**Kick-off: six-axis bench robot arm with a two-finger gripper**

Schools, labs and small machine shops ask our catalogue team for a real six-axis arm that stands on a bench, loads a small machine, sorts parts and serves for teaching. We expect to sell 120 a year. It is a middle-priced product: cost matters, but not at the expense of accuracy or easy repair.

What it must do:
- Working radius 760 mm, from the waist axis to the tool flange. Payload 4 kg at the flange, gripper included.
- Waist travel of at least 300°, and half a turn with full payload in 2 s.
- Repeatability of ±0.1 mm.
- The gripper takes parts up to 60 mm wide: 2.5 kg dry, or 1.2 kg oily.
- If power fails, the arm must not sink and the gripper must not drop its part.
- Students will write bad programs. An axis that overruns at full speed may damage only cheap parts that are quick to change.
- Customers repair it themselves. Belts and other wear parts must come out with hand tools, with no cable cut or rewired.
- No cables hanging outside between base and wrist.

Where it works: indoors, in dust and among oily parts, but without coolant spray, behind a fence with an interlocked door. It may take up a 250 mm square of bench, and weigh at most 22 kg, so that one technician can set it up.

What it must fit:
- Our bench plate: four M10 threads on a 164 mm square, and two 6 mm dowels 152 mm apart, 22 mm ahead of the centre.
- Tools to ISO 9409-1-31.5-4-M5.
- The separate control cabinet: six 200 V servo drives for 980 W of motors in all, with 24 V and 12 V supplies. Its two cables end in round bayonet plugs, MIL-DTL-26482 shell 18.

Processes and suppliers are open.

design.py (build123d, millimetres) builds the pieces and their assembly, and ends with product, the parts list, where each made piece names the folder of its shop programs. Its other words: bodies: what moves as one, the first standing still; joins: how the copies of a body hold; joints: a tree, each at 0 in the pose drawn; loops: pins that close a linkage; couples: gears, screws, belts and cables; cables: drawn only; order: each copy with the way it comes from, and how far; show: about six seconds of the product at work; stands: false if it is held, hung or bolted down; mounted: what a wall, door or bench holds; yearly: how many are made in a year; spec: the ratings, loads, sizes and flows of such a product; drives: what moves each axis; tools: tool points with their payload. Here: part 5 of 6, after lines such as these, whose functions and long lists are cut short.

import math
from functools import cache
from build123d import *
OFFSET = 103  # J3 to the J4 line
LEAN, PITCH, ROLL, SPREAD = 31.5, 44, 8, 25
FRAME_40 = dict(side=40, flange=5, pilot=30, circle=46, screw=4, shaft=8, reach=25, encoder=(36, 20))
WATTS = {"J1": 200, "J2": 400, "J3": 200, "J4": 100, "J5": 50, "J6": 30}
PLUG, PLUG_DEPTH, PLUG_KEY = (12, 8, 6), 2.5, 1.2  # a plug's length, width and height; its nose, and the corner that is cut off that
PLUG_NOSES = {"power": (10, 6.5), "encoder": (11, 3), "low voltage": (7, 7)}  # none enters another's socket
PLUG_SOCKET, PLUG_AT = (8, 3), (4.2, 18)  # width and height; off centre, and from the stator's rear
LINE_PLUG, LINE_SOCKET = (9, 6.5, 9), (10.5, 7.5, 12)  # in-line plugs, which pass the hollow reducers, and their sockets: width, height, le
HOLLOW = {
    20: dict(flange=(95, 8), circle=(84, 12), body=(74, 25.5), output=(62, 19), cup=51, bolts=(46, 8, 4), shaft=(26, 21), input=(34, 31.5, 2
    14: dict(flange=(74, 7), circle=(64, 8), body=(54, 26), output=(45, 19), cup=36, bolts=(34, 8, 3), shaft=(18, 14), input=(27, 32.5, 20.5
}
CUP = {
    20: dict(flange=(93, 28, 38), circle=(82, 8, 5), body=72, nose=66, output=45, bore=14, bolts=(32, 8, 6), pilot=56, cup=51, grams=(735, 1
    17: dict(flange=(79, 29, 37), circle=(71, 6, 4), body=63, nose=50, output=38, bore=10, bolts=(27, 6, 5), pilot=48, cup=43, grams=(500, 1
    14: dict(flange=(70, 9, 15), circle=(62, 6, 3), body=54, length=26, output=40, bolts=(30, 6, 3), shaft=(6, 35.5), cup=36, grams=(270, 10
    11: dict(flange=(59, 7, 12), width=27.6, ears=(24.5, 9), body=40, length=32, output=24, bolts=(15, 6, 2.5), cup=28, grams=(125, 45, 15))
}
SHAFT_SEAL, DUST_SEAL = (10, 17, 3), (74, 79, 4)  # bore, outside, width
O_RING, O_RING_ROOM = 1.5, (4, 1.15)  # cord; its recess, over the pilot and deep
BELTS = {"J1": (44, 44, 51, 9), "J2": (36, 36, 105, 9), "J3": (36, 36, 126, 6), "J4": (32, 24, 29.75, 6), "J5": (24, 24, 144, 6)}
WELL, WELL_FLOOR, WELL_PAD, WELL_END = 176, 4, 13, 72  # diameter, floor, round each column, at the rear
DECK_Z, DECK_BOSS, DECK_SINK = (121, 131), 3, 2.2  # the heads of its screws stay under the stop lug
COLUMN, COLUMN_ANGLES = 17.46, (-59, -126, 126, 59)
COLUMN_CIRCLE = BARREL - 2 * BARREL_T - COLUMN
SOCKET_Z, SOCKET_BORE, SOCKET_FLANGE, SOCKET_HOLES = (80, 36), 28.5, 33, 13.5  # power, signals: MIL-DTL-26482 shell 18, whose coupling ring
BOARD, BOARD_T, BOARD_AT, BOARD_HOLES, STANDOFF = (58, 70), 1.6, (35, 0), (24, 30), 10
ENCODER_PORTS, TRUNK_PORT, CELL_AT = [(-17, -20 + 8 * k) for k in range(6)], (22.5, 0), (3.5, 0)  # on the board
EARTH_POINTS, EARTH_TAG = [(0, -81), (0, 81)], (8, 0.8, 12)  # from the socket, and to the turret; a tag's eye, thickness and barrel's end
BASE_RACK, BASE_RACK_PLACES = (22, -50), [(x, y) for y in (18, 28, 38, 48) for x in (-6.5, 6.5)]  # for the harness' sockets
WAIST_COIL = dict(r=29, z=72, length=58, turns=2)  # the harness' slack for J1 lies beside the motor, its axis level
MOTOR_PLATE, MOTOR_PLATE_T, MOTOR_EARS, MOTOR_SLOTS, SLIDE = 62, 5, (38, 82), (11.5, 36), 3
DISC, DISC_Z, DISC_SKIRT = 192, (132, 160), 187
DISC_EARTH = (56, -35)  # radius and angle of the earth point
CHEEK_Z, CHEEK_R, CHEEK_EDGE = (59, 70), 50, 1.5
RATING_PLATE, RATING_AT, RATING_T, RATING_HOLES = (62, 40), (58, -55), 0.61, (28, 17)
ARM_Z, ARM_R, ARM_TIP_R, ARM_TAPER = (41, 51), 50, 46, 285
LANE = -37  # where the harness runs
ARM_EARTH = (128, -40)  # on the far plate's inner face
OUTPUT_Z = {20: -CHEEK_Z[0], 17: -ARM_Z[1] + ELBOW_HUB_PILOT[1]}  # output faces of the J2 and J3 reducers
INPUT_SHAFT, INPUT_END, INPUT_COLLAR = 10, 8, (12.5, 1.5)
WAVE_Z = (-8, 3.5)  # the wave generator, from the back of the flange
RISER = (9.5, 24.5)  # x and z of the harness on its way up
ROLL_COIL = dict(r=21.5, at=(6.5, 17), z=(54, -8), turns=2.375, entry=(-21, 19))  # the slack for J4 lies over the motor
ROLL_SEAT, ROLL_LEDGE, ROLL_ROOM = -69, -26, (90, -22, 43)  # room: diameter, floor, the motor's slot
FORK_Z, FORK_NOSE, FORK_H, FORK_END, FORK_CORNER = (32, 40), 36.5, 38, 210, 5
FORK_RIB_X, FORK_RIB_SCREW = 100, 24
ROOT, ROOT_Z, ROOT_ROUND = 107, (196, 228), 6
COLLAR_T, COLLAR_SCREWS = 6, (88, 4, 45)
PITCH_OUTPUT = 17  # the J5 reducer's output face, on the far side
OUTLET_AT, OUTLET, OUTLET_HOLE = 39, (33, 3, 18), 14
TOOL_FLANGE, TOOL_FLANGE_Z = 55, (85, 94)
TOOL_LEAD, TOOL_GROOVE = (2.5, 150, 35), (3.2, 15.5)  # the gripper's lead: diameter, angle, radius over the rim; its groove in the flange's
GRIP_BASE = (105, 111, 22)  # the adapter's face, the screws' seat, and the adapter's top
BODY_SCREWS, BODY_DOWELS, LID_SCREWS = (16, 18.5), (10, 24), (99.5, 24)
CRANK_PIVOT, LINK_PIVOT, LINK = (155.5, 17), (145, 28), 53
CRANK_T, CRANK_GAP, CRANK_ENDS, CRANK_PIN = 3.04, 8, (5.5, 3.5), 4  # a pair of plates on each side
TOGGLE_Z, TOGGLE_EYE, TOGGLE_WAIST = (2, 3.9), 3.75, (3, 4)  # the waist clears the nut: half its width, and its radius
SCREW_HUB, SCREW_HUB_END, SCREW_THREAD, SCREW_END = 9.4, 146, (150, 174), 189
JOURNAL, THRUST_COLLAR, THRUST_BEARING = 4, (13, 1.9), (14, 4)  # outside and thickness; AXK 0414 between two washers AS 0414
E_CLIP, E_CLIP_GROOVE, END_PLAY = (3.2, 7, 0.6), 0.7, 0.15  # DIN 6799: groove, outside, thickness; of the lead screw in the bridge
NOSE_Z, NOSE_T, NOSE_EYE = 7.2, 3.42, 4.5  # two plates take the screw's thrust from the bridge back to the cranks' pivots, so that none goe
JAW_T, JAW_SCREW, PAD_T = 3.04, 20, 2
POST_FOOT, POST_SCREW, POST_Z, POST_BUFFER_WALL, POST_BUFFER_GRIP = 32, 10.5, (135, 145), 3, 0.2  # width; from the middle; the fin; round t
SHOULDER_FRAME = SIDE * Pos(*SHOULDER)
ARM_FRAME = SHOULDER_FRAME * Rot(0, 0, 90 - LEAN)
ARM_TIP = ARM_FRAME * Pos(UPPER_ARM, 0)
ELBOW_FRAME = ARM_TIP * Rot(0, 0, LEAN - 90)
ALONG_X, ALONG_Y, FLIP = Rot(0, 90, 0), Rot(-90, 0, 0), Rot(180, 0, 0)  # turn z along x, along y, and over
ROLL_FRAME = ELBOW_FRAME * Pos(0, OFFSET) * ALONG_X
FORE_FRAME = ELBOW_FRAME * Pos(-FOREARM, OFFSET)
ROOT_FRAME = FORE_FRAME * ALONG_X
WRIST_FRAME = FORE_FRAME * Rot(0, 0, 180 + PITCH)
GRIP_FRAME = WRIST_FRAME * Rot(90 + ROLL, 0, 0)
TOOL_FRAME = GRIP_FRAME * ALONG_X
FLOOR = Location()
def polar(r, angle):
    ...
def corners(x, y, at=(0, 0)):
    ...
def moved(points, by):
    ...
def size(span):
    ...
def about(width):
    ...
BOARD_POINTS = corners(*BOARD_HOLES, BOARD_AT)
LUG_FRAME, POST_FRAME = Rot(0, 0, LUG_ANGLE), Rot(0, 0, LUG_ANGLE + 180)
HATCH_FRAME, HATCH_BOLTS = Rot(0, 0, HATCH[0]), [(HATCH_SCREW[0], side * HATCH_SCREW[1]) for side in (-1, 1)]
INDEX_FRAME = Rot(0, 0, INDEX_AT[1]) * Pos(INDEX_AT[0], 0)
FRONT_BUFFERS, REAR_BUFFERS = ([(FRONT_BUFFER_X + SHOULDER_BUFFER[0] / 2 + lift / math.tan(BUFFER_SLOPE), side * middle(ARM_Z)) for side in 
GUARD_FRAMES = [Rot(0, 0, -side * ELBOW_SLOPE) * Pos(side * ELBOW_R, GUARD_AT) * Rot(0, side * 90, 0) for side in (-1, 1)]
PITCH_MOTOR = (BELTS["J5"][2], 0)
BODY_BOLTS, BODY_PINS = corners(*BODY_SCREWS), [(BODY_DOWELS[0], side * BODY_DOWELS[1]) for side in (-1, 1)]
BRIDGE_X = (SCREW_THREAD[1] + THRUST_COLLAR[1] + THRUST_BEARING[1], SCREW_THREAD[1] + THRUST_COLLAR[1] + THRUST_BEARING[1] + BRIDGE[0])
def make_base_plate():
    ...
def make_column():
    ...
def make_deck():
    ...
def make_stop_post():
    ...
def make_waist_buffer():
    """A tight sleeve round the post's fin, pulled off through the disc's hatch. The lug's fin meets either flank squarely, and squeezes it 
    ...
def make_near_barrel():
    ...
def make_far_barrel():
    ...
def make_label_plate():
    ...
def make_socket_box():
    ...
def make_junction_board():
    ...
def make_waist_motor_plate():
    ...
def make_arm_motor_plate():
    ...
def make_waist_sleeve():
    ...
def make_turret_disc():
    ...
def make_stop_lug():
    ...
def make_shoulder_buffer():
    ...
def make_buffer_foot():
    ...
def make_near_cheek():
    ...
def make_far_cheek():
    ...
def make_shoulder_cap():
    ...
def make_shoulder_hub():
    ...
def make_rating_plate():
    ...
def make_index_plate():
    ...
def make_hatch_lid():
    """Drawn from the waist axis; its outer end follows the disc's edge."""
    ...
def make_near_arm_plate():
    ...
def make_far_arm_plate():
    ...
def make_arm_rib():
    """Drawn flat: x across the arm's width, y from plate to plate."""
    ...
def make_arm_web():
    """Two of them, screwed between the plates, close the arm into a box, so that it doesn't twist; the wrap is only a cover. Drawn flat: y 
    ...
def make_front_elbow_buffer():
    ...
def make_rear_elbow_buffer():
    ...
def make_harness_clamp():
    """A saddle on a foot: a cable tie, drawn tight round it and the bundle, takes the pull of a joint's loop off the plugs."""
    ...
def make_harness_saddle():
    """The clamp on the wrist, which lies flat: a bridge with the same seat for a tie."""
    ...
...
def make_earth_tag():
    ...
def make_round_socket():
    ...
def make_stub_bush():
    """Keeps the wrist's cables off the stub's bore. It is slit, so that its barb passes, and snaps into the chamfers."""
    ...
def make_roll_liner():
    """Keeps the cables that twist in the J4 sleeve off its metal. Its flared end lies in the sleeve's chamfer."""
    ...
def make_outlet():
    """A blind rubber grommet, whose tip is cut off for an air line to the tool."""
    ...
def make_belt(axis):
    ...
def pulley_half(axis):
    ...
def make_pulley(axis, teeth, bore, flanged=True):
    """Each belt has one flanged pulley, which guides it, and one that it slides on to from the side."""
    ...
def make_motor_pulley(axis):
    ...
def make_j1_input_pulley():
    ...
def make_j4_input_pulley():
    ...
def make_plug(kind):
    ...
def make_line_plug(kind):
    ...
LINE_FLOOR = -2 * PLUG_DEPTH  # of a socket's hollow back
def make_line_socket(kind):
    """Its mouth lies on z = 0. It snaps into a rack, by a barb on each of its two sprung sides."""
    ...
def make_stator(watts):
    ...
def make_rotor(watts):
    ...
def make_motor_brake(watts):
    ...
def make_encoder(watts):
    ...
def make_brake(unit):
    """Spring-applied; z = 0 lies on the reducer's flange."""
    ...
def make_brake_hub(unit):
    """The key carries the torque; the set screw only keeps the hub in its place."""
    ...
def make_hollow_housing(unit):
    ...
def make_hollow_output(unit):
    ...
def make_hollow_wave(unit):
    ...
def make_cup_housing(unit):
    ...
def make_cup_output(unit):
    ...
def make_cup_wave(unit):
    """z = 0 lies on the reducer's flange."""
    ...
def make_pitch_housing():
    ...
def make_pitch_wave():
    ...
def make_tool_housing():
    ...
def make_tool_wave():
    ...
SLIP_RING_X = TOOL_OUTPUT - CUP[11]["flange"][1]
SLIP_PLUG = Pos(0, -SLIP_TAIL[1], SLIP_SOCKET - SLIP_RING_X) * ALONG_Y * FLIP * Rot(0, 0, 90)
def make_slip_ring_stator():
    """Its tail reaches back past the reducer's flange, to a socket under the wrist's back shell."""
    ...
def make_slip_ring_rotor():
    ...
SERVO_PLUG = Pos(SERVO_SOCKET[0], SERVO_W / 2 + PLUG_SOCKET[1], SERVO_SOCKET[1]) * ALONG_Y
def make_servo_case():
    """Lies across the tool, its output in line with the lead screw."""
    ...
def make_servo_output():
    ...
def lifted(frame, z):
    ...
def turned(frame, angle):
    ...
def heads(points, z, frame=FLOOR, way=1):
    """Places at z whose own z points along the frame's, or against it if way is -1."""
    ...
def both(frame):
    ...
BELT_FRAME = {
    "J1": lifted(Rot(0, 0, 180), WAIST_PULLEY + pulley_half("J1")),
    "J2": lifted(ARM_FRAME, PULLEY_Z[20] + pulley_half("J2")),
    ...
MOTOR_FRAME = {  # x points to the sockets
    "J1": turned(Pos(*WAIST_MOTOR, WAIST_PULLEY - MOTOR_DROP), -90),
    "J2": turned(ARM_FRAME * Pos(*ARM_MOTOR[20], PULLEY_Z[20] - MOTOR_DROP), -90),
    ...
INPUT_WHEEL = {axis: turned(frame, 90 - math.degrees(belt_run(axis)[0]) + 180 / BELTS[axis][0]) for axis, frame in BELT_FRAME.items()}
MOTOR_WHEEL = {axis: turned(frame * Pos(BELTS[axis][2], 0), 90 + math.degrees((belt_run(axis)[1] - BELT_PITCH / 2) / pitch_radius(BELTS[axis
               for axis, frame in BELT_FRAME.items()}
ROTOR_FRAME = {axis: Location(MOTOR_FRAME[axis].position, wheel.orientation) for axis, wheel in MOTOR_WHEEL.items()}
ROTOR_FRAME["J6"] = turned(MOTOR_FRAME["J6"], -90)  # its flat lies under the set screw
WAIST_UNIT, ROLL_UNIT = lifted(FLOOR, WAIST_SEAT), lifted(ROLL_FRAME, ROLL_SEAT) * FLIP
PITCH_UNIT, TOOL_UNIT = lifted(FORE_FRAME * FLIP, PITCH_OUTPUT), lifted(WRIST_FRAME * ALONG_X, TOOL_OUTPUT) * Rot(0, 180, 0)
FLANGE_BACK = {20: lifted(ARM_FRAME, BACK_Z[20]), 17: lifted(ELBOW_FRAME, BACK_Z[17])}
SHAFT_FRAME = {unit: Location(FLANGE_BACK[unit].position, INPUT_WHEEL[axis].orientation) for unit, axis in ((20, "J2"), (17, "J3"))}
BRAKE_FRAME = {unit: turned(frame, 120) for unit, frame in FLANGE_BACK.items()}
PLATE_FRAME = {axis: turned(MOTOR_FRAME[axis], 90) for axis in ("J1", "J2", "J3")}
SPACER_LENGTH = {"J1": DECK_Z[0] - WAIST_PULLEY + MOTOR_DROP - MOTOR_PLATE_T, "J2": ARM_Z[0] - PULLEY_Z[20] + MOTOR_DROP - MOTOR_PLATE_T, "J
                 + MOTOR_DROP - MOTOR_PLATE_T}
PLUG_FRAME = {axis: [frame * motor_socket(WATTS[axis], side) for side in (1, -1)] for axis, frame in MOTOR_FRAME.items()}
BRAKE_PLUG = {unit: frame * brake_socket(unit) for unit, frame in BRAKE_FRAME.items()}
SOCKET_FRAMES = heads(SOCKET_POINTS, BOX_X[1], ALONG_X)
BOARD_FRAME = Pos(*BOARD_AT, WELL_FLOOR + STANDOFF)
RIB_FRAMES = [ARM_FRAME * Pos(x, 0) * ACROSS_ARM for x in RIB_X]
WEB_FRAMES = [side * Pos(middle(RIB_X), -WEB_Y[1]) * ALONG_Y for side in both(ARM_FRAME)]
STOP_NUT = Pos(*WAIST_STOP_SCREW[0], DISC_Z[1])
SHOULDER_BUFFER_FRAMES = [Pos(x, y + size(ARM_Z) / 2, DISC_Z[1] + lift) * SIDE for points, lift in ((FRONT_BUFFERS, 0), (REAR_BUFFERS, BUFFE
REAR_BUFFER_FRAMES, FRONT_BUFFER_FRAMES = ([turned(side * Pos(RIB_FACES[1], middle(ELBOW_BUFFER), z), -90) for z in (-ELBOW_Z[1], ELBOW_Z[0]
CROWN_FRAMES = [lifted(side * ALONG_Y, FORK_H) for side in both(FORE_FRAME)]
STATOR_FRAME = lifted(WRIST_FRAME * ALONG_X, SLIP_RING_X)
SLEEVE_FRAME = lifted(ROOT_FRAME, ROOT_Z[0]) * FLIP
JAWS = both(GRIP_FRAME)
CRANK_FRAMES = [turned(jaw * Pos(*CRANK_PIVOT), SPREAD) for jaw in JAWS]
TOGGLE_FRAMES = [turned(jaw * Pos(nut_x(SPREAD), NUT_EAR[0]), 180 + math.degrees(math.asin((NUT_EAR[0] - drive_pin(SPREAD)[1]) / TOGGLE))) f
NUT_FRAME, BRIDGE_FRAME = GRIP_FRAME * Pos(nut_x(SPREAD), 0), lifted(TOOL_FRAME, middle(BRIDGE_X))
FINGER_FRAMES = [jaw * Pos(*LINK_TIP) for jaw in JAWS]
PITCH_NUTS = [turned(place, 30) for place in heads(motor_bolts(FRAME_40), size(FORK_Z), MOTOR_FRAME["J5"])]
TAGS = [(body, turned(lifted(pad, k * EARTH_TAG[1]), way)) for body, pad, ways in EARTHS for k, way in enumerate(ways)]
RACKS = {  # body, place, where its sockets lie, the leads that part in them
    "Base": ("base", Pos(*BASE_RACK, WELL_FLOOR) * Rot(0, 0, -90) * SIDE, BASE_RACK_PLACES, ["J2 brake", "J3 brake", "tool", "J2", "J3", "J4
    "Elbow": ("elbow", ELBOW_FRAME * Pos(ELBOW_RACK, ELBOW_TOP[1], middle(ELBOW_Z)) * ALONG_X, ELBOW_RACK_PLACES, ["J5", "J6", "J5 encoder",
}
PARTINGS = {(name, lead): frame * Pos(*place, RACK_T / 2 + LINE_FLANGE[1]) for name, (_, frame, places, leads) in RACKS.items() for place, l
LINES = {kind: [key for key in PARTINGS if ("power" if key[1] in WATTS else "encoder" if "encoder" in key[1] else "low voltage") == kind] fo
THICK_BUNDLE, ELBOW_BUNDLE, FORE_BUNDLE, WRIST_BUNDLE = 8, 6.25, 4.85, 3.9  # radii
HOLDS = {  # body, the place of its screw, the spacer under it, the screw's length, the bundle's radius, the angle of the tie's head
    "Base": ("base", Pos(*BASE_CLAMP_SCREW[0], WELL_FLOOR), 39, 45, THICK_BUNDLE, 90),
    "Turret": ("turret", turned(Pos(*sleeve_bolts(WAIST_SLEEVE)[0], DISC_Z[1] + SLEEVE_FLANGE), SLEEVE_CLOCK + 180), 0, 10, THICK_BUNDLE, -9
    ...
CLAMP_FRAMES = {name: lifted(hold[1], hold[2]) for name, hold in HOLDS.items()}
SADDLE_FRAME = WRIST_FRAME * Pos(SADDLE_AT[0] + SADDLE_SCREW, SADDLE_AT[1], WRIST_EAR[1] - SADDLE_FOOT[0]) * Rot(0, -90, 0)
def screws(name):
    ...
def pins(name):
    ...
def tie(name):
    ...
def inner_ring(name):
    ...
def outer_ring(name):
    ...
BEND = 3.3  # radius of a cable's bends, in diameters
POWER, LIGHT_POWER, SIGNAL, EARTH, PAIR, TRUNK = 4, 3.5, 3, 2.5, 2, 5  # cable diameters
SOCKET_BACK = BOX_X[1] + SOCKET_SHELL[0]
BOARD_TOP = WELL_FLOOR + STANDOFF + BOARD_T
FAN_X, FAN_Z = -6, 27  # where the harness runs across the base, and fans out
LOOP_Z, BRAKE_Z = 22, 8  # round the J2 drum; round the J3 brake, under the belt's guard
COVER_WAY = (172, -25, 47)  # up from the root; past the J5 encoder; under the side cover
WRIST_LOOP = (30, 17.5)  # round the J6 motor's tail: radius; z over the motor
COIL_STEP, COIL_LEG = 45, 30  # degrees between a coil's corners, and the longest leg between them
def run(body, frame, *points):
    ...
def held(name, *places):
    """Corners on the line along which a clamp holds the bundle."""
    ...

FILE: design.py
def coil(body, frame, r, angles, z):
    """Corners on a coil about a frame's z; its pitch shrinks toward its end."""
    count = math.ceil(abs(size(angles)) / COIL_STEP)
    return run(body, frame, *[(*polar(r, angles[0] + size(angles) * k / count), z[1] - size(z) * (1 - k / count) ** 1.5) for k in range(count + 1)])


# The middles of the bundles. Each way starts in a joint's bore. From tie to tie, J1 and J4 have about 490 and 475 mm, mostly in a loose coil that winds and unwinds:
# 360 degrees a metre at the ends of their ranges. J5 winds and unwinds a loop of about 190 mm between the stub and the wrist's tie.
WAIST_WAY = [  # down from the J1 sleeve
    *run("base", FLOOR, (0, 0, DECK_Z[0])),
    *coil("base", Pos(WAIST_COIL["r"], 0, WAIST_COIL["z"]) * ALONG_Y, WAIST_COIL["r"], (180, 180 - 360 * WAIST_COIL["turns"]), (0, WAIST_COIL["length"])),
    *held("Base", -20),
    *run("base", FLOOR, (FAN_X, 30, FAN_Z), (FAN_X, -14, FAN_Z)),
]
MAIN_WAY = [  # up from it, to the elbow
    *WAIST_WAY[:1],
    *held("Turret", 21),
    *run("upper arm", ARM_FRAME, (-8, -32, LOOP_Z), (-32, -6, LOOP_Z), (-18, 28, LOOP_Z), (22, 26, LOOP_Z)),
    *held("Shoulder", 25, -20),
    *run("upper arm", ARM_FRAME, (120, LANE - 1, 7), (170, LANE - 1, 6.5)),
    *held("Arm", 22, -12),
    *run("upper arm", ARM_FRAME, (224, -10, -31), (251, 8, 3.5), (268, -28, BRAKE_Z - 1)),  # a bow, which holds the slack for the elbow's fold
    *run("elbow", ELBOW_FRAME, (34, -20, BRAKE_Z), (36, 10, BRAKE_Z), (20, 31, BRAKE_Z)),
    *held("Elbow", 19, -2),
]
SLEEVE, SHOULDER_LOOP, J2_SIDE, J3_SIDE, ELBOW_LOOP, J4_SIDE = 1, 3, 8, 9, 17, 19  # corners of the main way at which cables join or leave
ROLL_WAY = [  # back from the J4 sleeve
    *run("elbow", ROLL_FRAME, (0, 0, ROLL_SEAT), (0, 0, ROLL_COIL["z"][1]), (*ROLL_COIL["entry"], ROLL_COIL["z"][1])),
    *coil("elbow", ROLL_FRAME * Pos(*ROLL_COIL["at"]), ROLL_COIL["r"], (360 * ROLL_COIL["turns"], 0), ROLL_COIL["z"][::-1]),
    *held("Roll", -14),
    *run("elbow", ROLL_FRAME, (-4, 2, 68)),
]
FORE_WAY = held("Forearm", -12, 22) + run("forearm", FORE_FRAME, (COVER_WAY[0] + 6, -10, COVER_WAY[2]), (PITCH_MOTOR[0] + 14, *COVER_WAY[1:]),
                                          (PITCH_MOTOR[0] - 20, *COVER_WAY[1:]), (60, 0, COVER_WAY[2] + 1), (-2.5, 0, COVER_WAY[2] + 2), (0, 0, FORK_Z[0]))
WRIST_WAY = [  # in from the stub
    *run("wrist", WRIST_FRAME, (0, 0, FORK_Z[0]), (0, 0, WRIST_LOOP[1]), (*polar(WRIST_LOOP[0] + 4, -35), WRIST_LOOP[1]), (*polar(WRIST_LOOP[0] + 2, 25), WRIST_LOOP[1])),
    *coil("wrist", WRIST_FRAME, WRIST_LOOP[0], (70, 160), (WRIST_LOOP[1] - 3, 2)),
    *held("Wrist", 32, 3),
]


def strand(way, r, angle):
    """A cable's own corners along a bundle's; it lies r from the middle, at an angle from the left."""
    points = [point for _, point in way]
    legs = [(b - a).normalized() for a, b in zip(points, points[1:])]
    near, (left, up) = Vector(0, -1, 0) if abs(legs[0].Y) < 0.9 else Vector(0, 0, 1), polar(r, angle)
    offset, out = near.cross(legs[0]) * left + near * up, []
    for (body, point), before, after in zip(way, legs[:1] + legs, legs + legs[-1:]):
        mitre = (before + after).normalized()
        out.append((body, point + offset - before * (offset.dot(mitre) / before.dot(mitre))))
        offset -= mitre * (2 * offset.dot(mitre))
    return out


def plugged(body, frame, lead, way=-1):
    """The last corner of a cable, lead before a plug, and its end in that plug."""
    return run(body, frame, (way * (PLUG[0] / 2 + lead), 0, PLUG[2] / 2), (way * PLUG[0] / 2, 0, PLUG[2] / 2))


def to_rack(name, lead, length=18):
    """The last corner of a cable, and its end in an in-line socket."""
    return run(RACKS[name][0], PARTINGS[name, lead], (0, 0, -LINE_SOCKET[2] - length), (0, 0, LINE_FLOOR))


def from_rack(name, lead, length=16):
    return run(RACKS[name][0], PARTINGS[name, lead], (0, 0, LINE_PLUG[2]), (0, 0, LINE_PLUG[2] + length))


def from_socket(k, lead):
    """From the power socket (0) or the signal socket (1) to the base's rack; the leads keep the order that they have there."""
    x, y = BASE_RACK_PLACES[RACKS["Base"][3].index(lead)]
    aside, z = -5 - x / 2, SOCKET_Z[k] + (y - (38, 23)[k]) / 2
    return run("base", FLOOR, (SOCKET_BACK, aside, z), (SOCKET_BACK - 15 + x / 3, aside, z)) + to_rack("Base", lead, 19 + x)


def up_from_rack(lead):
    return from_rack("Base", lead) + WAIST[lead] + MAIN[lead][SLEEVE:]


def from_port(k, lead):
    """Starts an encoder cable at its plug on the junction board."""
    x, y = moved(ENCODER_PORTS, BOARD_AT)[k]
    return run("base", FLOOR, (x, y, BOARD_TOP), (x, y, FAN_Z + 2), (FAN_X, y + 4, FAN_Z)) + WAIST[lead][1 + (y > 10):] + MAIN[lead][SLEEVE:]


def to_forearm(lead):
    return from_rack("Elbow", lead) + ROLL_LAID[lead]


def to_wrist(lead):
    return FORE[lead][:-1] + WRIST[lead][1:]


def from_tag(k, lead=9):
    """A cable's end in an earth tag, and the corner that lies lead before it."""
    return run(*TAGS[k], (EARTH_TAG[2], 0, 2), (EARTH_TAG[2] + lead, 0, 2))


def to_tag(k, lead=9):
    return from_tag(k, lead)[::-1]


def cable(d, finish, way):
    """Rounds a cable's corners, and gives its points with their directions. Through a coil's corners it runs in one curve."""
    def station(body, point, heading):
        return [body, [round(v, 2) for v in point], [round(v, 3) for v in heading.normalized()]]

    points = [point for _, point in way]
    legs = [b - a for a, b in zip(points, points[1:])]
    through = [station(*way[0], legs[0])]
    for (body, point), first_leg, second_leg in zip(way[1:], legs, legs[1:]):
        before, after = first_leg.normalized(), second_leg.normalized()
        half = math.radians(before.get_angle(after)) / 2
        reach = max(BEND * d * math.tan(half), 2)
        if half < 0.45 and max(first_leg.length, second_leg.length) < COIL_LEG:
            through.append(station(body, point, before + after))
            continue
        through.append(station(body, point - before * reach, before))
        if half > 0.4:
            through.append(station(body, point + (after - before).normalized() * (BEND * d * (1 / math.cos(half) - 1)), before + after))
        through.append(station(body, point + after * reach, after))
    return {"d": d, "finish": finish, "through": through + [station(*way[-1], legs[-1])]}


LAY = {  # radius and angle of each cable in the bundle: one in the middle, six round it, and the rest in their grooves
    "J6": (0, 0), "J5": (3.5, 0), "J4": (3.5, 60), "J4 encoder": (3.25, 120), "J6 encoder": (3.25, 180), "tool": (3.25, 240), "J5 encoder": (3.25, 300),
    "J2": (5.95, 270), "J2 encoder": (5.8, 330), "J3": (5.95, 210), "J3 encoder": (5.8, 30), "J2 brake": (5.2, 90), "J3 brake": (4.75, 150), "earth": (6, 120),
    "elbow earth": (5, 210),
}
FORE_LAY = {"J5": 200, "J5 encoder": 137, "tool": 79, "earth": 25, "J6 encoder": 331, "J6": 268}  # the six that pass J4 lie in a ring
WRIST_LAY = {"tool": 90, "earth": 0, "J6 encoder": 280, "J6": 185}  # and so do the four that pass J5
MAIN = {name: strand(MAIN_WAY, r, angle) for name, (r, angle) in LAY.items()}
WAIST = {name: strand(WAIST_WAY, r, 180 - angle)[:0:-1] for name, (r, angle) in LAY.items()}
ROLL_LAID = {name: strand(ROLL_WAY, FORE_BUNDLE - LIGHT_POWER / 2, 180 - angle)[::-1] for name, angle in FORE_LAY.items()}
FORE = {name: strand(FORE_WAY, FORE_BUNDLE - LIGHT_POWER / 2, angle) for name, angle in FORE_LAY.items()}
WRIST = {name: strand(WRIST_WAY, WRIST_BUNDLE - LIGHT_POWER / 2, angle) for name, angle in WRIST_LAY.items()}
J1_PORT = moved(ENCODER_PORTS, BOARD_AT)[0]
TRUNK_AT = moved([TRUNK_PORT], BOARD_AT)[0]
PLUG_Y = FRAME_40["side"] / 2 + PLUG_SOCKET[1] + PLUG[2] / 2  # of J5's leads
BEYOND = {name: len(MAIN_WAY) - corner for name, corner in (("J2 brake", SHOULDER_LOOP), ("J2", J2_SIDE), ("J3", J3_SIDE), ("J3 brake", ELBOW_LOOP), ("J4", J4_SIDE))}
MOTOR_LEADS = [
    (POWER, run("base", FLOOR, (SOCKET_BACK, -5, SOCKET_Z[0] + 9), (68, -5, SOCKET_Z[0] + 9), (30, -42, SOCKET_Z[0] - 5)) + plugged("base", PLUG_FRAME["J1"][0], 14)),
    *[(POWER if axis in ("J2", "J3") else LIGHT_POWER, from_socket(0, axis)) for axis in ("J2", "J3", "J4", "J5", "J6")],
    (POWER, up_from_rack("J2")[:-BEYOND["J2"]] + plugged("upper arm", PLUG_FRAME["J2"][0], 16)),
    (POWER, up_from_rack("J3")[:-BEYOND["J3"]] + run("upper arm", ARM_FRAME, (140, LANE - 6, 0)) + plugged("upper arm", PLUG_FRAME["J3"][0], 14.5)),
    (LIGHT_POWER, up_from_rack("J4") + plugged("elbow", PLUG_FRAME["J4"][0], 18)),
    *[(LIGHT_POWER, up_from_rack(axis) + to_rack("Elbow", axis, 15)) for axis in ("J5", "J6")],
    (LIGHT_POWER, to_forearm("J5") + FORE["J5"][:2] + run("forearm", FORE_FRAME, (COVER_WAY[0] + 1, PLUG_Y, -14)) + plugged("forearm", PLUG_FRAME["J5"][0], 20)),
    (LIGHT_POWER, to_forearm("J6") + to_wrist("J6") + plugged("wrist", PLUG_FRAME["J6"][0], 5, 1)),
]
ENCODER_LEADS = [
    run("base", FLOOR, (*J1_PORT, BOARD_TOP), (*J1_PORT, 50), (-5, -36, 78)) + plugged("base", PLUG_FRAME["J1"][1], 18.5),
    from_port(1, "J2 encoder")[:-BEYOND["J2"]] + plugged("upper arm", PLUG_FRAME["J2"][1], 14),
    from_port(2, "J3 encoder")[:-BEYOND["J3"]] + run("upper arm", ARM_FRAME, (138, LANE + 4, -1)) + plugged("upper arm", PLUG_FRAME["J3"][1], 12),
    from_port(3, "J4 encoder") + plugged("elbow", PLUG_FRAME["J4"][1], 18),
    *[from_port(k, lead) + to_rack("Elbow", lead, 15) for k, lead in ((4, "J5 encoder"), (5, "J6 encoder"))],
    to_forearm("J5 encoder") + FORE["J5 encoder"][:2] + run("forearm", FORE_FRAME, (COVER_WAY[0], PLUG_Y, -18)) + plugged("forearm", PLUG_FRAME["J5"][1], 24),
    to_forearm("J6 encoder") + to_wrist("J6 encoder") + plugged("wrist", PLUG_FRAME["J6"][1], 5, 1),
]
BRAKE_LEADS = [
    from_socket(1, "J2 brake"), from_socket(1, "J3 brake"),
    up_from_rack("J2 brake")[:-BEYOND["J2 brake"]] + run("upper arm", ARM_FRAME, (-38, -6, 16)) + plugged("upper arm", BRAKE_PLUG[20], 12, 1),
    up_from_rack("J3 brake")[:-BEYOND["J3 brake"]] + run("elbow", ELBOW_FRAME, (20, 28, 5)) + plugged("elbow", BRAKE_PLUG[17], 6),
]
TOOL_CABLES = [
    from_socket(1, "tool"), up_from_rack("tool") + to_rack("Elbow", "tool", 15),
    to_forearm("tool") + to_wrist("tool") + run("wrist", WRIST_FRAME, (12, -27, 0)) + plugged("wrist", STATOR_FRAME * SLIP_PLUG, 28),
]
LEAD_X = TOOL_FLANGE_Z[0] + TOOL_LEAD[0] / 2 + 0.1
SERVO_LEAD = (run("tool", TOOL_FRAME, *[(*polar(r, TOOL_LEAD[1]), x) for r, x in ((TOOL_GROOVE[1] + 2, LEAD_X), (TOOL_LEAD[2], LEAD_X), (TOOL_LEAD[2], LID_SCREWS[0]))])
              + plugged("tool", GRIP_FRAME * SERVO_PLUG, 5))
TRUNK_LEAD = run("base", FLOOR, (*TRUNK_AT, BOARD_TOP), (*TRUNK_AT, SOCKET_Z[1]), (SOCKET_BACK, 0, SOCKET_Z[1]))
EARTH_LEADS = [  # from the power socket, and from each link to the next
    from_tag(0) + run("base", FLOOR, (24, -74, SOCKET_Z[0] + 4), (60, -20, SOCKET_Z[0] + 12), (68, 3, SOCKET_Z[0] + 9), (SOCKET_BACK, 3, SOCKET_Z[0] + 9)),
    from_tag(1) + WAIST["earth"][3:] + MAIN["earth"][SLEEVE:SLEEVE + 1] + run("turret", FLOOR, (*polar(24, DISC_EARTH[1] - 25), DISC_Z[1] + 22)) + to_tag(2),
    from_tag(3) + run("turret", FLOOR, (*polar(26, DISC_EARTH[1] + 25), DISC_Z[1] + 28)) + MAIN["earth"][SLEEVE + 1:J2_SIDE]
    + run("upper arm", ARM_FRAME, (ARM_EARTH[0] - 21, LANE - 6, 0)) + to_tag(4, 8.5),
    from_tag(5, 8.5) + run("upper arm", ARM_FRAME, (ARM_EARTH[0] + 21, LANE - 6, 3)) + MAIN["elbow earth"][J3_SIDE:]
    + run("elbow", ELBOW_FRAME, (RISER[0] + 3, OFFSET - 10, RISER[1] - 2)) + to_tag(6, 12),
    from_tag(7, 36) + run("elbow", ROLL_FRAME, (-36, 0, 58)) + ROLL_LAID["earth"] + FORE["earth"][:2] + run("forearm", FORE_FRAME, (COVER_WAY[0], -14, -20)) + to_tag(8),
    from_tag(9) + run("forearm", FORE_FRAME, (COVER_WAY[0] + 4, -16, 24)) + to_wrist("earth")[2:] + run("wrist", WRIST_FRAME, (10, -28, 6)) + to_tag(10),
]


if __name__ == "__main__":
    column, arm_motor_plate, rib, guard, clamp = make_column(), make_arm_motor_plate(), make_arm_rib(), make_elbow_guard(), make_harness_clamp()
    power_plug, encoder_plug, low_voltage_plug = (make_plug(kind) for kind in PLUG_NOSES)
    web, arm_cover, side_cover, crown = make_arm_web(), make_arm_cover(), make_side_cover(), make_crown_cover()
    bracket, toggle, crank, link = make_link_bracket(), make_toggle_plate(), make_crank(), make_outer_link()
    finger, jaw_plate, pad = make_finger(), make_jaw_plate(), make_finger_pad()
    assembly = Compound(children=[
        FLOOR * make_base_plate(),  # Base plate-1
        *[Rot(0, 0, angle) * Pos(COLUMN_CIRCLE / 2, 0) * column for angle in COLUMN_ANGLES],  # Column
        FLOOR * make_deck(),  # Deck-1
        FLOOR * make_near_barrel(),  # Near barrel-1
        FLOOR * make_far_barrel(),  # Far barrel-1
        Rot(0, 0, COLUMN_ANGLES[0]) * make_label_plate(),  # Label plate-1
        FLOOR * make_socket_box(),  # Socket box-1
        SOCKET_FRAMES[0] * make_round_socket(),  # Power socket-1
        SOCKET_FRAMES[1] * make_round_socket(),  # Signal socket-1
        BOARD_FRAME * make_junction_board(),  # Junction board-1
        *[place * make_standoff() for place in heads(BOARD_POINTS, WELL_FLOOR)],  # Standoff
        *[frame * make_earth_tag() for _, frame in TAGS],  # Earth tag
        POST_FRAME * make_stop_post(),  # Stop post-1
        lifted(POST_FRAME, POST_Z[0]) * make_waist_buffer(),  # Waist buffer-1
        MOTOR_FRAME["J1"] * make_stator(WATTS["J1"]),  # J1 stator-1
        ROTOR_FRAME["J1"] * make_rotor(WATTS["J1"]),  # J1 rotor-1
        MOTOR_FRAME["J1"] * make_encoder(WATTS["J1"]),  # J1 encoder-1
        PLUG_FRAME["J1"][0] * power_plug,  # J1 plug-1
        PLUG_FRAME["J1"][1] * encoder_plug,  # J1 encoder plug-1
        MOTOR_WHEEL["J1"] * make_motor_pulley("J1"),  # J1 motor pulley-1
        BELT_FRAME["J1"] * make_belt("J1"),  # J1 belt-1
        PLATE_FRAME["J1"] * make_waist_motor_plate(),  # Waist motor plate-1
        *[place * make_spacer(SPACER_LENGTH["J1"]) for place in heads(corners(*MOTOR_SLOTS), MOTOR_PLATE_T, PLATE_FRAME["J1"])],  # J1 spacer
        WAIST_UNIT * make_hollow_housing(20),  # J1 circular spline-1
        WAIST_UNIT * make_hollow_output(20),  # J1 flexspline-1

        lifted(INPUT_WHEEL["J1"], pulley_half("J1") + HOLLOW[20]["input"][1]) * make_hollow_wave(20),  # J1 wave generator-1
        INPUT_WHEEL["J1"] * make_j1_input_pulley(),  # J1 input pulley-1

        FLOOR * make_turret_disc(),  # Turret disc-1
        lifted(FLOOR, DISC_Z[1]) * make_waist_sleeve(),  # Waist sleeve-1
        STOP_NUT * make_nut(8),  # Stop nut-1
        LUG_FRAME * make_stop_lug(),  # Stop lug-1
        *[place * make_buffer_foot() for place in heads(REAR_BUFFERS, DISC_Z[1])],  # Buffer foot
        *[frame * make_shoulder_buffer() for frame in SHOULDER_BUFFER_FRAMES],  # Shoulder buffer
        lifted(INDEX_FRAME, DISC_Z[1]) * make_index_plate(),  # Index plate-1
        lifted(HATCH_FRAME, DISC_Z[1]) * make_hatch_lid(),  # Hatch lid-1
        SHOULDER_FRAME * make_near_cheek(),  # Near cheek-1
        SHOULDER_FRAME * make_far_cheek(),  # Far cheek-1
        SHOULDER_FRAME * Pos(*RATING_AT, CHEEK_Z[1]) * make_rating_plate(),  # Rating plate-1
        SHOULDER_FRAME * make_shoulder_cap(),  # Shoulder cap-1
        lifted(SHOULDER_FRAME, -CHEEK_Z[1]) * make_shoulder_hub(),  # Shoulder hub-1

        ARM_FRAME * make_near_arm_plate(),  # Near arm plate-1
        ARM_FRAME * make_far_arm_plate(),  # Far arm plate-1
        *[frame * rib for frame in RIB_FRAMES],  # Arm rib
        *[frame * web for frame in WEB_FRAMES],  # Arm web
        ARM_FRAME * make_j2_belt_guard(),  # J2 belt guard-1
        ARM_FRAME * make_j3_belt_guard(),  # J3 belt guard-1
        ARM_FRAME * make_arm_wrap(),  # Arm wrap-1
        ARM_FRAME * make_edge_trim(),  # Edge trim-1
        *[lifted(side, ARM_Z[1]) * arm_cover for side in both(ARM_FRAME)],  # Arm cover
        ARM_FRAME * make_bearing_ring(),  # Bearing ring-1
        *[frame * make_front_elbow_buffer() for frame in FRONT_BUFFER_FRAMES],  # Front elbow buffer
        *[frame * make_rear_elbow_buffer() for frame in REAR_BUFFER_FRAMES],  # Rear elbow buffer
        ARM_TIP * make_elbow_cap(),  # Elbow cap-1
        lifted(ARM_TIP, -ARM_Z[1]) * make_elbow_hub(),  # Elbow hub-1
        MOTOR_FRAME["J2"] * make_stator(WATTS["J2"]),  # J2 stator-1
        ROTOR_FRAME["J2"] * make_rotor(WATTS["J2"]),  # J2 rotor-1
        MOTOR_FRAME["J2"] * make_encoder(WATTS["J2"]),  # J2 encoder-1
        PLUG_FRAME["J2"][0] * power_plug,  # J2 plug-1
        PLUG_FRAME["J2"][1] * encoder_plug,  # J2 encoder plug-1
        MOTOR_WHEEL["J2"] * make_motor_pulley("J2"),  # J2 motor pulley-1
        BELT_FRAME["J2"] * make_belt("J2"),  # J2 belt-1
        PLATE_FRAME["J2"] * arm_motor_plate,  # Arm motor plate-1
        *[place * make_spacer(SPACER_LENGTH["J2"]) for place in heads(corners(*MOTOR_SLOTS), MOTOR_PLATE_T, PLATE_FRAME["J2"])],  # J2 spacer
        lifted(ARM_FRAME, OUTPUT_Z[20]) * make_cup_housing(20),  # J2 circular spline-1
        lifted(SHOULDER_FRAME, OUTPUT_Z[20]) * make_cup_output(20),  # J2 flexspline-1
        SHAFT_FRAME[20] * make_cup_wave(20),  # J2 wave generator-1
        ARM_FRAME * make_shoulder_spacer_ring(),  # Shoulder spacer ring-1
        FLANGE_BACK[20] * make_shoulder_adapter(),  # Shoulder adapter-1
        lifted(FLANGE_BACK[20], O_RING_ROOM[1] / 2) * make_o_ring(20),  # J2 O-ring-1
        lifted(FLANGE_BACK[20], ADAPTER_SEAL - SHAFT_SEAL[2]) * make_lip_seal(*SHAFT_SEAL),  # J2 shaft seal-1
        lifted(SHOULDER_FRAME, OUTPUT_Z[20]) * make_end_seal(20),  # J2 end seal-1
        SHAFT_FRAME[20] * make_shoulder_shaft(),  # Shoulder shaft-1
        SHAFT_FRAME[20] * KEY_SEATS["wave"] * make_key("wave"),  # J2 key-1
        SHAFT_FRAME[20] * KEY_SEATS["brake"] * make_key("brake"),  # J2 brake key-1
        lifted(SHAFT_FRAME[20], WAVE_Z[0]) * FLIP * make_washer(),  # J2 washer-1
        BRAKE_FRAME[20] * make_brake(20),  # J2 brake-1
        SHAFT_FRAME[20] * make_brake_hub(20),  # J2 brake disc-1
        BRAKE_PLUG[20] * low_voltage_plug,  # J2 brake plug-1
        INPUT_WHEEL["J2"] * make_pulley("J2", BELTS["J2"][0], INPUT_SHAFT),  # J2 input pulley-1
        MOTOR_FRAME["J3"] * make_stator(WATTS["J3"]),  # J3 stator-1
        ROTOR_FRAME["J3"] * make_rotor(WATTS["J3"]),  # J3 rotor-1
        MOTOR_FRAME["J3"] * make_encoder(WATTS["J3"]),  # J3 encoder-1
        PLUG_FRAME["J3"][0] * power_plug,  # J3 plug-1
        PLUG_FRAME["J3"][1] * encoder_plug,  # J3 encoder plug-1
        MOTOR_WHEEL["J3"] * make_motor_pulley("J3"),  # J3 motor pulley-1
        BELT_FRAME["J3"] * make_belt("J3"),  # J3 belt-1
        PLATE_FRAME["J3"] * arm_motor_plate,  # Arm motor plate-2
        *[place * make_spacer(SPACER_LENGTH["J3"]) for place in heads(corners(*MOTOR_SLOTS), MOTOR_PLATE_T, PLATE_FRAME["J3"])],  # J3 spacer
        lifted(ELBOW_FRAME, OUTPUT_Z[17]) * make_cup_housing(17),  # J3 circular spline-1
        lifted(ARM_TIP, OUTPUT_Z[17]) * make_cup_output(17),  # J3 flexspline-1
        SHAFT_FRAME[17] * make_cup_wave(17),  # J3 wave generator-1
        ELBOW_FRAME * make_elbow_spacer_ring(),  # Elbow spacer ring-1
        FLANGE_BACK[17] * make_elbow_adapter(),  # Elbow adapter-1
        lifted(FLANGE_BACK[17], O_RING_ROOM[1] / 2) * make_o_ring(17),  # J3 O-ring-1
        lifted(FLANGE_BACK[17], ADAPTER_SEAL - SHAFT_SEAL[2]) * make_lip_seal(*SHAFT_SEAL),  # J3 shaft seal-1
        lifted(ARM_TIP, OUTPUT_Z[17]) * make_end_seal(17),  # J3 end seal-1
        SHAFT_FRAME[17] * make_elbow_shaft(),  # Elbow shaft-1
        SHAFT_FRAME[17] * KEY_SEATS["wave"] * make_key("wave"),  # J3 key-1
        SHAFT_FRAME[17] * KEY_SEATS["brake"] * make_key("brake"),  # J3 brake key-1
        lifted(SHAFT_FRAME[17], WAVE_Z[0]) * FLIP * make_washer(),  # J3 washer-1
        BRAKE_FRAME[17] * make_brake(17),  # J3 brake-1
        SHAFT_FRAME[17] * make_brake_hub(17),  # J3 brake disc-1
        BRAKE_PLUG[17] * low_voltage_plug,  # J3 brake plug-1
        INPUT_WHEEL["J3"] * make_pulley("J3", BELTS["J3"][0], INPUT_SHAFT),  # J3 input pulley-1

        ELBOW_FRAME * make_near_elbow_plate(),  # Near elbow plate-1
        ELBOW_FRAME * make_far_elbow_plate(),  # Far elbow plate-1
        *[ELBOW_FRAME * frame * guard for frame in GUARD_FRAMES],  # Elbow guard
        ROLL_FRAME * make_roll_housing(),  # Roll housing-1
        lifted(ROLL_FRAME, ROLL_LEDGE) * make_roll_motor_plate(),  # Roll motor plate-1
        ROLL_FRAME * make_rear_cover(),  # Rear cover-1
        MOTOR_FRAME["J4"] * make_stator(WATTS["J4"]),  # J4 stator-1
        ROTOR_FRAME["J4"] * make_rotor(WATTS["J4"]),  # J4 rotor-1
        MOTOR_FRAME["J4"] * make_motor_brake(WATTS["J4"]),  # J4 brake-1
        MOTOR_FRAME["J4"] * make_encoder(WATTS["J4"]),  # J4 encoder-1
        PLUG_FRAME["J4"][0] * power_plug,  # J4 plug-1
        PLUG_FRAME["J4"][1] * encoder_plug,  # J4 encoder plug-1
        MOTOR_WHEEL["J4"] * make_motor_pulley("J4"),  # J4 motor pulley-1
        BELT_FRAME["J4"] * make_belt("J4"),  # J4 belt-1
        ROLL_UNIT * make_hollow_housing(14),  # J4 circular spline-1
        ROLL_UNIT * make_hollow_output(14),  # J4 flexspline-1
        lifted(INPUT_WHEEL["J4"], pulley_half("J4") + HOLLOW[14]["input"][1]) * make_hollow_wave(14),  # J4 wave generator-1
        INPUT_WHEEL["J4"] * make_j4_input_pulley(),  # J4 input pulley-1

        ROOT_FRAME * make_forearm_root(),  # Forearm root-1
        lifted(ROOT_FRAME, ROOT_Z[1]) * make_collar(),  # Collar-1
        lifted(ROOT_FRAME, ROOT_Z[1] + COLLAR_T) * FLIP * make_lip_seal(*DUST_SEAL),  # Dust seal-1
        SLEEVE_FRAME * make_roll_sleeve(),  # Roll sleeve-1
        SLEEVE_FRAME * make_roll_liner(),  # Roll liner-1
        FORE_FRAME * make_near_fork_plate(),  # Near fork plate-1
        FORE_FRAME * make_far_fork_plate(),  # Far fork plate-1
        FORE_FRAME * Pos(FORK_RIB_X, 0) * ALONG_X * make_fork_rib(),  # Fork rib-1
        *[lifted(side, FORK_Z[1]) * side_cover for side in both(FORE_FRAME)],  # Side cover
        *[frame * crown for frame in CROWN_FRAMES],  # Crown cover
        FORE_FRAME * make_wrist_stub(),  # Wrist stub-1
        FORE_FRAME * make_stub_bush(),  # Stub bush-1
        MOTOR_FRAME["J5"] * make_stator(WATTS["J5"]),  # J5 stator-1
        *[place * make_nut(4) for place in PITCH_NUTS],  # J5 motor nut
        ROTOR_FRAME["J5"] * make_rotor(WATTS["J5"]),  # J5 rotor-1
        MOTOR_FRAME["J5"] * make_motor_brake(WATTS["J5"]),  # J5 brake-1
        MOTOR_FRAME["J5"] * make_encoder(WATTS["J5"]),  # J5 encoder-1
        PLUG_FRAME["J5"][0] * power_plug,  # J5 plug-1
        PLUG_FRAME["J5"][1] * encoder_plug,  # J5 encoder plug-1
        MOTOR_WHEEL["J5"] * make_motor_pulley("J5"),  # J5 motor pulley-1
        BELT_FRAME["J5"] * make_belt("J5"),  # J5 belt-1
        PITCH_UNIT * make_pitch_housing(),  # J5 circular spline-1
        lifted(WRIST_FRAME * FLIP, PITCH_OUTPUT) * make_cup_output(14),  # J5 flexspline-1
        Location(PITCH_UNIT.position, INPUT_WHEEL["J5"].orientation) * make_pitch_wave(),  # J5 wave generator-1
        INPUT_WHEEL["J5"] * make_pulley("J5", BELTS["J5"][0], CUP[14]["shaft"][0]),  # J5 input pulley-1

        WRIST_FRAME * make_wrist_body(),  # Wrist body-1
        WRIST_FRAME * make_wrist_plate(),  # Wrist plate-1
        WRIST_FRAME * make_belly_shell(),  # Belly shell-1
        WRIST_FRAME * make_back_shell(),  # Back shell-1
        WRIST_FRAME * Pos(OUTLET_AT, OUTLET_SEAT) * ALONG_Y * FLIP * make_outlet(),  # Outlet-1
        MOTOR_FRAME["J6"] * make_stator(WATTS["J6"]),  # J6 stator-1
        ROTOR_FRAME["J6"] * make_rotor(WATTS["J6"]),  # J6 rotor-1
        MOTOR_FRAME["J6"] * make_encoder(WATTS["J6"]),  # J6 encoder-1
        PLUG_FRAME["J6"][0] * power_plug,  # J6 plug-1
        PLUG_FRAME["J6"][1] * encoder_plug,  # J6 encoder plug-1
        TOOL_UNIT * make_tool_housing(),  # J6 circular spline-1
        turned(TOOL_UNIT, -90 - ROLL) * make_cup_output(11),  # J6 flexspline-1
        TOOL_UNIT * make_tool_wave(),  # J6 wave generator-1
        STATOR_FRAME * make_slip_ring_stator(),  # Slip ring stator-1
        STATOR_FRAME * SLIP_PLUG * low_voltage_plug,  # Slip ring plug-1
        lifted(TOOL_FRAME, SLIP_RING_X) * make_slip_ring_rotor(),  # Slip ring rotor-1
        TOOL_FRAME * make_tool_flange(),  # Tool flange-1

        GRIP_FRAME * make_gripper_adapter(),  # Gripper adapter-1
        GRIP_FRAME * make_gripper_body(),  # Gripper body-1
        *[place * make_limiter() for place in heads(BODY_BOLTS, GRIP_BASE[1], TOOL_FRAME)],  # Limiter
        GRIP_FRAME * make_gripper_lid(),  # Gripper lid-1
        GRIP_FRAME * make_servo_case(),  # Servo case-1
        GRIP_FRAME * SERVO_PLUG * low_voltage_plug,  # Servo plug-1
        TOOL_FRAME * make_servo_output(),  # Servo output-1
        TOOL_FRAME * make_lead_screw(),  # Lead screw-1
        NUT_FRAME * make_lead_nut(),  # Lead nut-1
        lifted(TOOL_FRAME, SCREW_THREAD[1]) * make_thrust_collar(),  # Thrust collar-1
        lifted(TOOL_FRAME, BRIDGE_X[0] - THRUST_BEARING[1]) * make_thrust_washer(),  # Thrust washer-1
        lifted(TOOL_FRAME, BRIDGE_X[0] - THRUST_BEARING[1]) * make_thrust_cage(),  # Thrust bearing-1
        GRIP_FRAME * make_thrust_bridge(),  # Thrust bridge-1
        BRIDGE_FRAME * make_bush("Bridge"),  # Bridge bush-1
        lifted(TOOL_FRAME, BRIDGE_X[1] + END_PLAY) * make_e_clip(),  # Screw clip-1
        *[lifted(side, NOSE_Z) * make_nose_plate() for side in both(GRIP_FRAME)],  # Nose plate
        *[jaw * bracket for jaw in JAWS],  # Link bracket
        *[lifted(frame, z) * toggle for frame in TOGGLE_FRAMES for z in (-TOGGLE_Z[1], TOGGLE_Z[0])],  # Toggle plate
        *[lifted(frame, z) * crank for frame in CRANK_FRAMES for z in (-CRANK_GAP / 2 - CRANK_T, CRANK_GAP / 2)],  # Crank
        *[lifted(frame, z) * make_bush("Crank") for frame in CRANK_FRAMES for z in about(CRANK_GAP + CRANK_T)],  # Crank bush
        *[turned(jaw * Pos(*LINK_PIVOT), SPREAD) * link for jaw in JAWS],  # Outer link
        *[frame * finger for frame in FINGER_FRAMES],  # Finger
        *[frame * JAW_SEAT * jaw_plate for frame in FINGER_FRAMES],  # Jaw plate
        *[lifted(frame * JAW_SEAT, JAW_T) * pad for frame in FINGER_FRAMES],  # Finger pad

        *[frame * clamp for frame in CLAMP_FRAMES.values()],  # Harness clamp
        HOLDS["Base"][1] * make_spacer(HOLDS["Base"][2], 3),  # Base clamp spacer-1
        HOLDS["Arm"][1] * make_spacer(HOLDS["Arm"][2], 3),  # Arm clamp spacer-1
        HOLDS["Roll"][1] * make_spacer(HOLDS["Roll"][2], 3),  # Roll clamp spacer-1
        SADDLE_FRAME * make_harness_saddle(),  # Harness saddle-1
        tie("Base"),  # Base tie-1
        tie("Turret"),  # Turret tie-1
        tie("Shoulder"),  # Shoulder tie-1
        tie("Arm"),  # Arm tie-1
        tie("Elbow"),  # Elbow tie-1
        tie("Roll"),  # Roll tie-1
        tie("Forearm"),  # Forearm tie-1
        tie("Wrist"),  # Wrist tie-1
        RACKS["Base"][1] * make_base_rack(),  # Base rack-1
        RACKS["Elbow"][1] * make_elbow_rack(),  # Elbow rack-1
        *[PARTINGS[key] * make_line_socket("power") for key in LINES["power"]],  # In-line power socket
        *[PARTINGS[key] * make_line_plug("power") for key in LINES["power"]],  # In-line power plug
        *[PARTINGS[key] * make_line_socket("encoder") for key in LINES["encoder"]],  # In-line encoder socket
        *[PARTINGS[key] * make_line_plug("encoder") for key in LINES["encoder"]],  # In-line encoder plug
        *[PARTINGS[key] * make_line_socket("low voltage") for key in LINES["low voltage"]],  # In-line low voltage socket
        *[PARTINGS[key] * make_line_plug("low voltage") for key in LINES["low voltage"]],  # In-line low voltage plug

        inner_ring("J2 input bearing"),  # J2 input bearing inner ring-1
        outer_ring("J2 input bearing"),  # J2 input bearing outer ring-1
        inner_ring("J2 tail bearing"),  # J2 tail bearing inner ring-1
        outer_ring("J2 tail bearing"),  # J2 tail bearing outer ring-1
        inner_ring("Shoulder bearing"),  # Shoulder bearing inner ring-1
        outer_ring("Shoulder bearing"),  # Shoulder bearing outer ring-1
        inner_ring("J3 input bearing"),  # J3 input bearing inner ring-1
        outer_ring("J3 input bearing"),  # J3 input bearing outer ring-1
        inner_ring("J3 tail bearing"),  # J3 tail bearing inner ring-1
        outer_ring("J3 tail bearing"),  # J3 tail bearing outer ring-1
        inner_ring("Elbow bearing"),  # Elbow bearing inner ring-1
        outer_ring("Elbow bearing"),  # Elbow bearing outer ring-1
        inner_ring("Wrist bearing"),  # Wrist bearing inner ring-1
        outer_ring("Wrist bearing"),  # Wrist bearing outer ring-1

        *pins("Cheek dowel"),  # Cheek dowel
        *pins("Arm dowel"),  # Arm dowel
        *pins("Elbow dowel"),  # Elbow dowel
        *pins("Roll stop pin"),  # Roll stop pin
        *pins("Fork dowel"),  # Fork dowel
        *pins("Wrist dowel"),  # Wrist dowel
        *pins("Wrist stop pin"),  # Wrist stop pin
        *pins("Tool dowel"),  # Tool dowel
        *pins("Body dowel"),  # Body dowel
        *pins("Bracket pin"),  # Bracket pin
        *pins("Nut pin"),  # Nut pin
        *pins("Drive pin"),  # Drive pin
        *pins("Bridge pin"),  # Bridge pin
        *pins("Nose pin"),  # Nose pin
        *pins("Crank pin"),  # Crank pin
        *pins("Finger pin"),  # Finger pin
        *pins("Link pin"),  # Link pin

        *screws("Anchor bolt"),  # Anchor bolt
        *screws("Board screw"),  # Board screw
        *screws("Earth screw"),  # Earth screw
        *screws("Column screw"),  # Column screw
        *screws("Socket screw"),  # Socket screw
        *screws("Box screw"),  # Box screw
        *screws("Deck screw"),  # Deck screw
        *screws("Post screw"),  # Post screw
        *screws("Barrel screw"),  # Barrel screw
        *screws("Label screw"),  # Label screw
        *screws("J1 flange screw"),  # J1 flange screw
        *screws("J1 motor screw"),  # J1 motor screw
        *screws("J1 plate screw"),  # J1 plate screw
        *screws("J1 motor set screw"),  # J1 motor set screw
        *screws("J1 pulley screw"),  # J1 pulley screw
        *screws("J1 output screw"),  # J1 output screw
        *screws("Waist sleeve screw"),  # Waist sleeve screw
        *screws("Turret earth screw"),  # Turret earth screw
        *screws("Stop screw"),  # Stop screw
        *screws("Buffer foot screw"),  # Buffer foot screw
        *screws("Cheek screw"),  # Cheek screw
        *screws("Index screw"),  # Index screw
        *screws("Hatch screw"),  # Hatch screw
        *screws("Rating screw"),  # Rating screw
        *screws("Shoulder cap screw"),  # Shoulder cap screw
        *screws("Shoulder hub screw"),  # Shoulder hub screw
        *screws("J2 output screw"),  # J2 output screw
        *screws("J2 flange screw"),  # J2 flange screw
        *screws("J2 brake screw"),  # J2 brake screw
        *screws("J2 wave screw"),  # J2 wave screw
        *screws("J2 hub set screw"),  # J2 hub set screw
        *screws("J2 input set screw"),  # J2 input set screw
        *screws("J2 motor set screw"),  # J2 motor set screw
        *screws("J2 motor screw"),  # J2 motor screw
        *screws("J2 plate screw"),  # J2 plate screw
        *screws("J3 motor set screw"),  # J3 motor set screw
        *screws("J3 motor screw"),  # J3 motor screw
        *screws("J3 plate screw"),  # J3 plate screw
        *screws("Arm rib screw"),  # Arm rib screw
        *screws("Web screw"),  # Web screw
        *screws("Belt guard screw"),  # Belt guard screw
        *screws("Wrap screw"),  # Wrap screw
        *screws("Arm cover screw"),  # Arm cover screw
        *screws("Bearing ring screw"),  # Bearing ring screw
        *screws("Elbow cap screw"),  # Elbow cap screw
        *screws("Elbow hub screw"),  # Elbow hub screw
        *screws("J3 output screw"),  # J3 output screw
        *screws("J3 flange screw"),  # J3 flange screw
        *screws("J3 brake screw"),  # J3 brake screw
        *screws("J3 wave screw"),  # J3 wave screw
        *screws("J3 hub set screw"),  # J3 hub set screw
        *screws("J3 input set screw"),  # J3 input set screw
        *screws("Elbow screw"),  # Elbow screw
        *screws("Guard screw"),  # Guard screw
        *screws("Rear cover screw"),  # Rear cover screw
        *screws("J4 flange screw"),  # J4 flange screw
        *screws("J4 motor screw"),  # J4 motor screw
        *screws("J4 plate screw"),  # J4 plate screw
        *screws("J4 motor set screw"),  # J4 motor set screw
        *screws("J4 pulley screw"),  # J4 pulley screw
        *screws("J4 output screw"),  # J4 output screw
        *screws("Roll sleeve screw"),  # Roll sleeve screw
        *screws("Collar screw"),  # Collar screw
        *screws("Fork screw"),  # Fork screw
        *screws("Fork rib screw"),  # Fork rib screw
        *screws("Side cover screw"),  # Side cover screw
        *screws("Crown screw"),  # Crown screw
        *screws("Stub screw"),  # Stub screw
        *screws("J5 flange screw"),  # J5 flange screw
        *screws("J5 motor screw"),  # J5 motor screw
        *screws("J5 motor set screw"),  # J5 motor set screw
        *screws("J5 input set screw"),  # J5 input set screw
        *screws("J5 output screw"),  # J5 output screw
        *screws("Wrist plate screw"),  # Wrist plate screw
        *screws("Belly screw"),  # Belly screw
        *screws("Back screw"),  # Back screw
        *screws("Stator screw"),  # Stator screw
        *screws("Rotor screw"),  # Rotor screw
        *screws("J6 flange screw"),  # J6 flange screw
        *screws("J6 motor screw"),  # J6 motor screw
        *screws("J6 set screw"),  # J6 set screw
        *screws("J6 output screw"),  # J6 output screw
        *screws("Gripper screw"),  # Gripper screw
        *screws("Body screw"),  # Body screw
        *screws("Servo screw"),  # Servo screw
        *screws("Lid screw"),  # Lid screw
        *screws("Far jaw screw"),  # Far jaw screw
        *screws("Near jaw screw"),  # Near jaw screw
        *screws("Base clamp screw"),  # Base clamp screw
        *screws("Turret clamp screw"),  # Turret clamp screw
        *screws("Shoulder clamp screw"),  # Shoulder clamp screw
        *screws("Arm clamp screw"),  # Arm clamp screw
        *screws("Elbow clamp screw"),  # Elbow clamp screw
        *screws("Roll clamp screw"),  # Roll clamp screw
        *screws("Forearm clamp screw"),  # Forearm clamp screw
        *screws("Saddle screw"),  # Saddle screw
        *screws("Base rack screw"),  # Base rack screw
        *screws("Elbow rack screw"),  # Elbow rack screw
        *screws("Arm earth screw"),  # Arm earth screw
        *screws("Elbow earth screw"),  # Elbow earth screw
        *screws("Forearm earth screw"),  # Forearm earth screw
        *screws("Wrist earth screw"),  # Wrist earth screw
    ])


# ================================================================ The product's pieces

ALUMINIUM, SHEET, STAINLESS, NYLON = "aluminium 6061-T6", "aluminium 5052-H32", "stainless steel 304", "PA12"
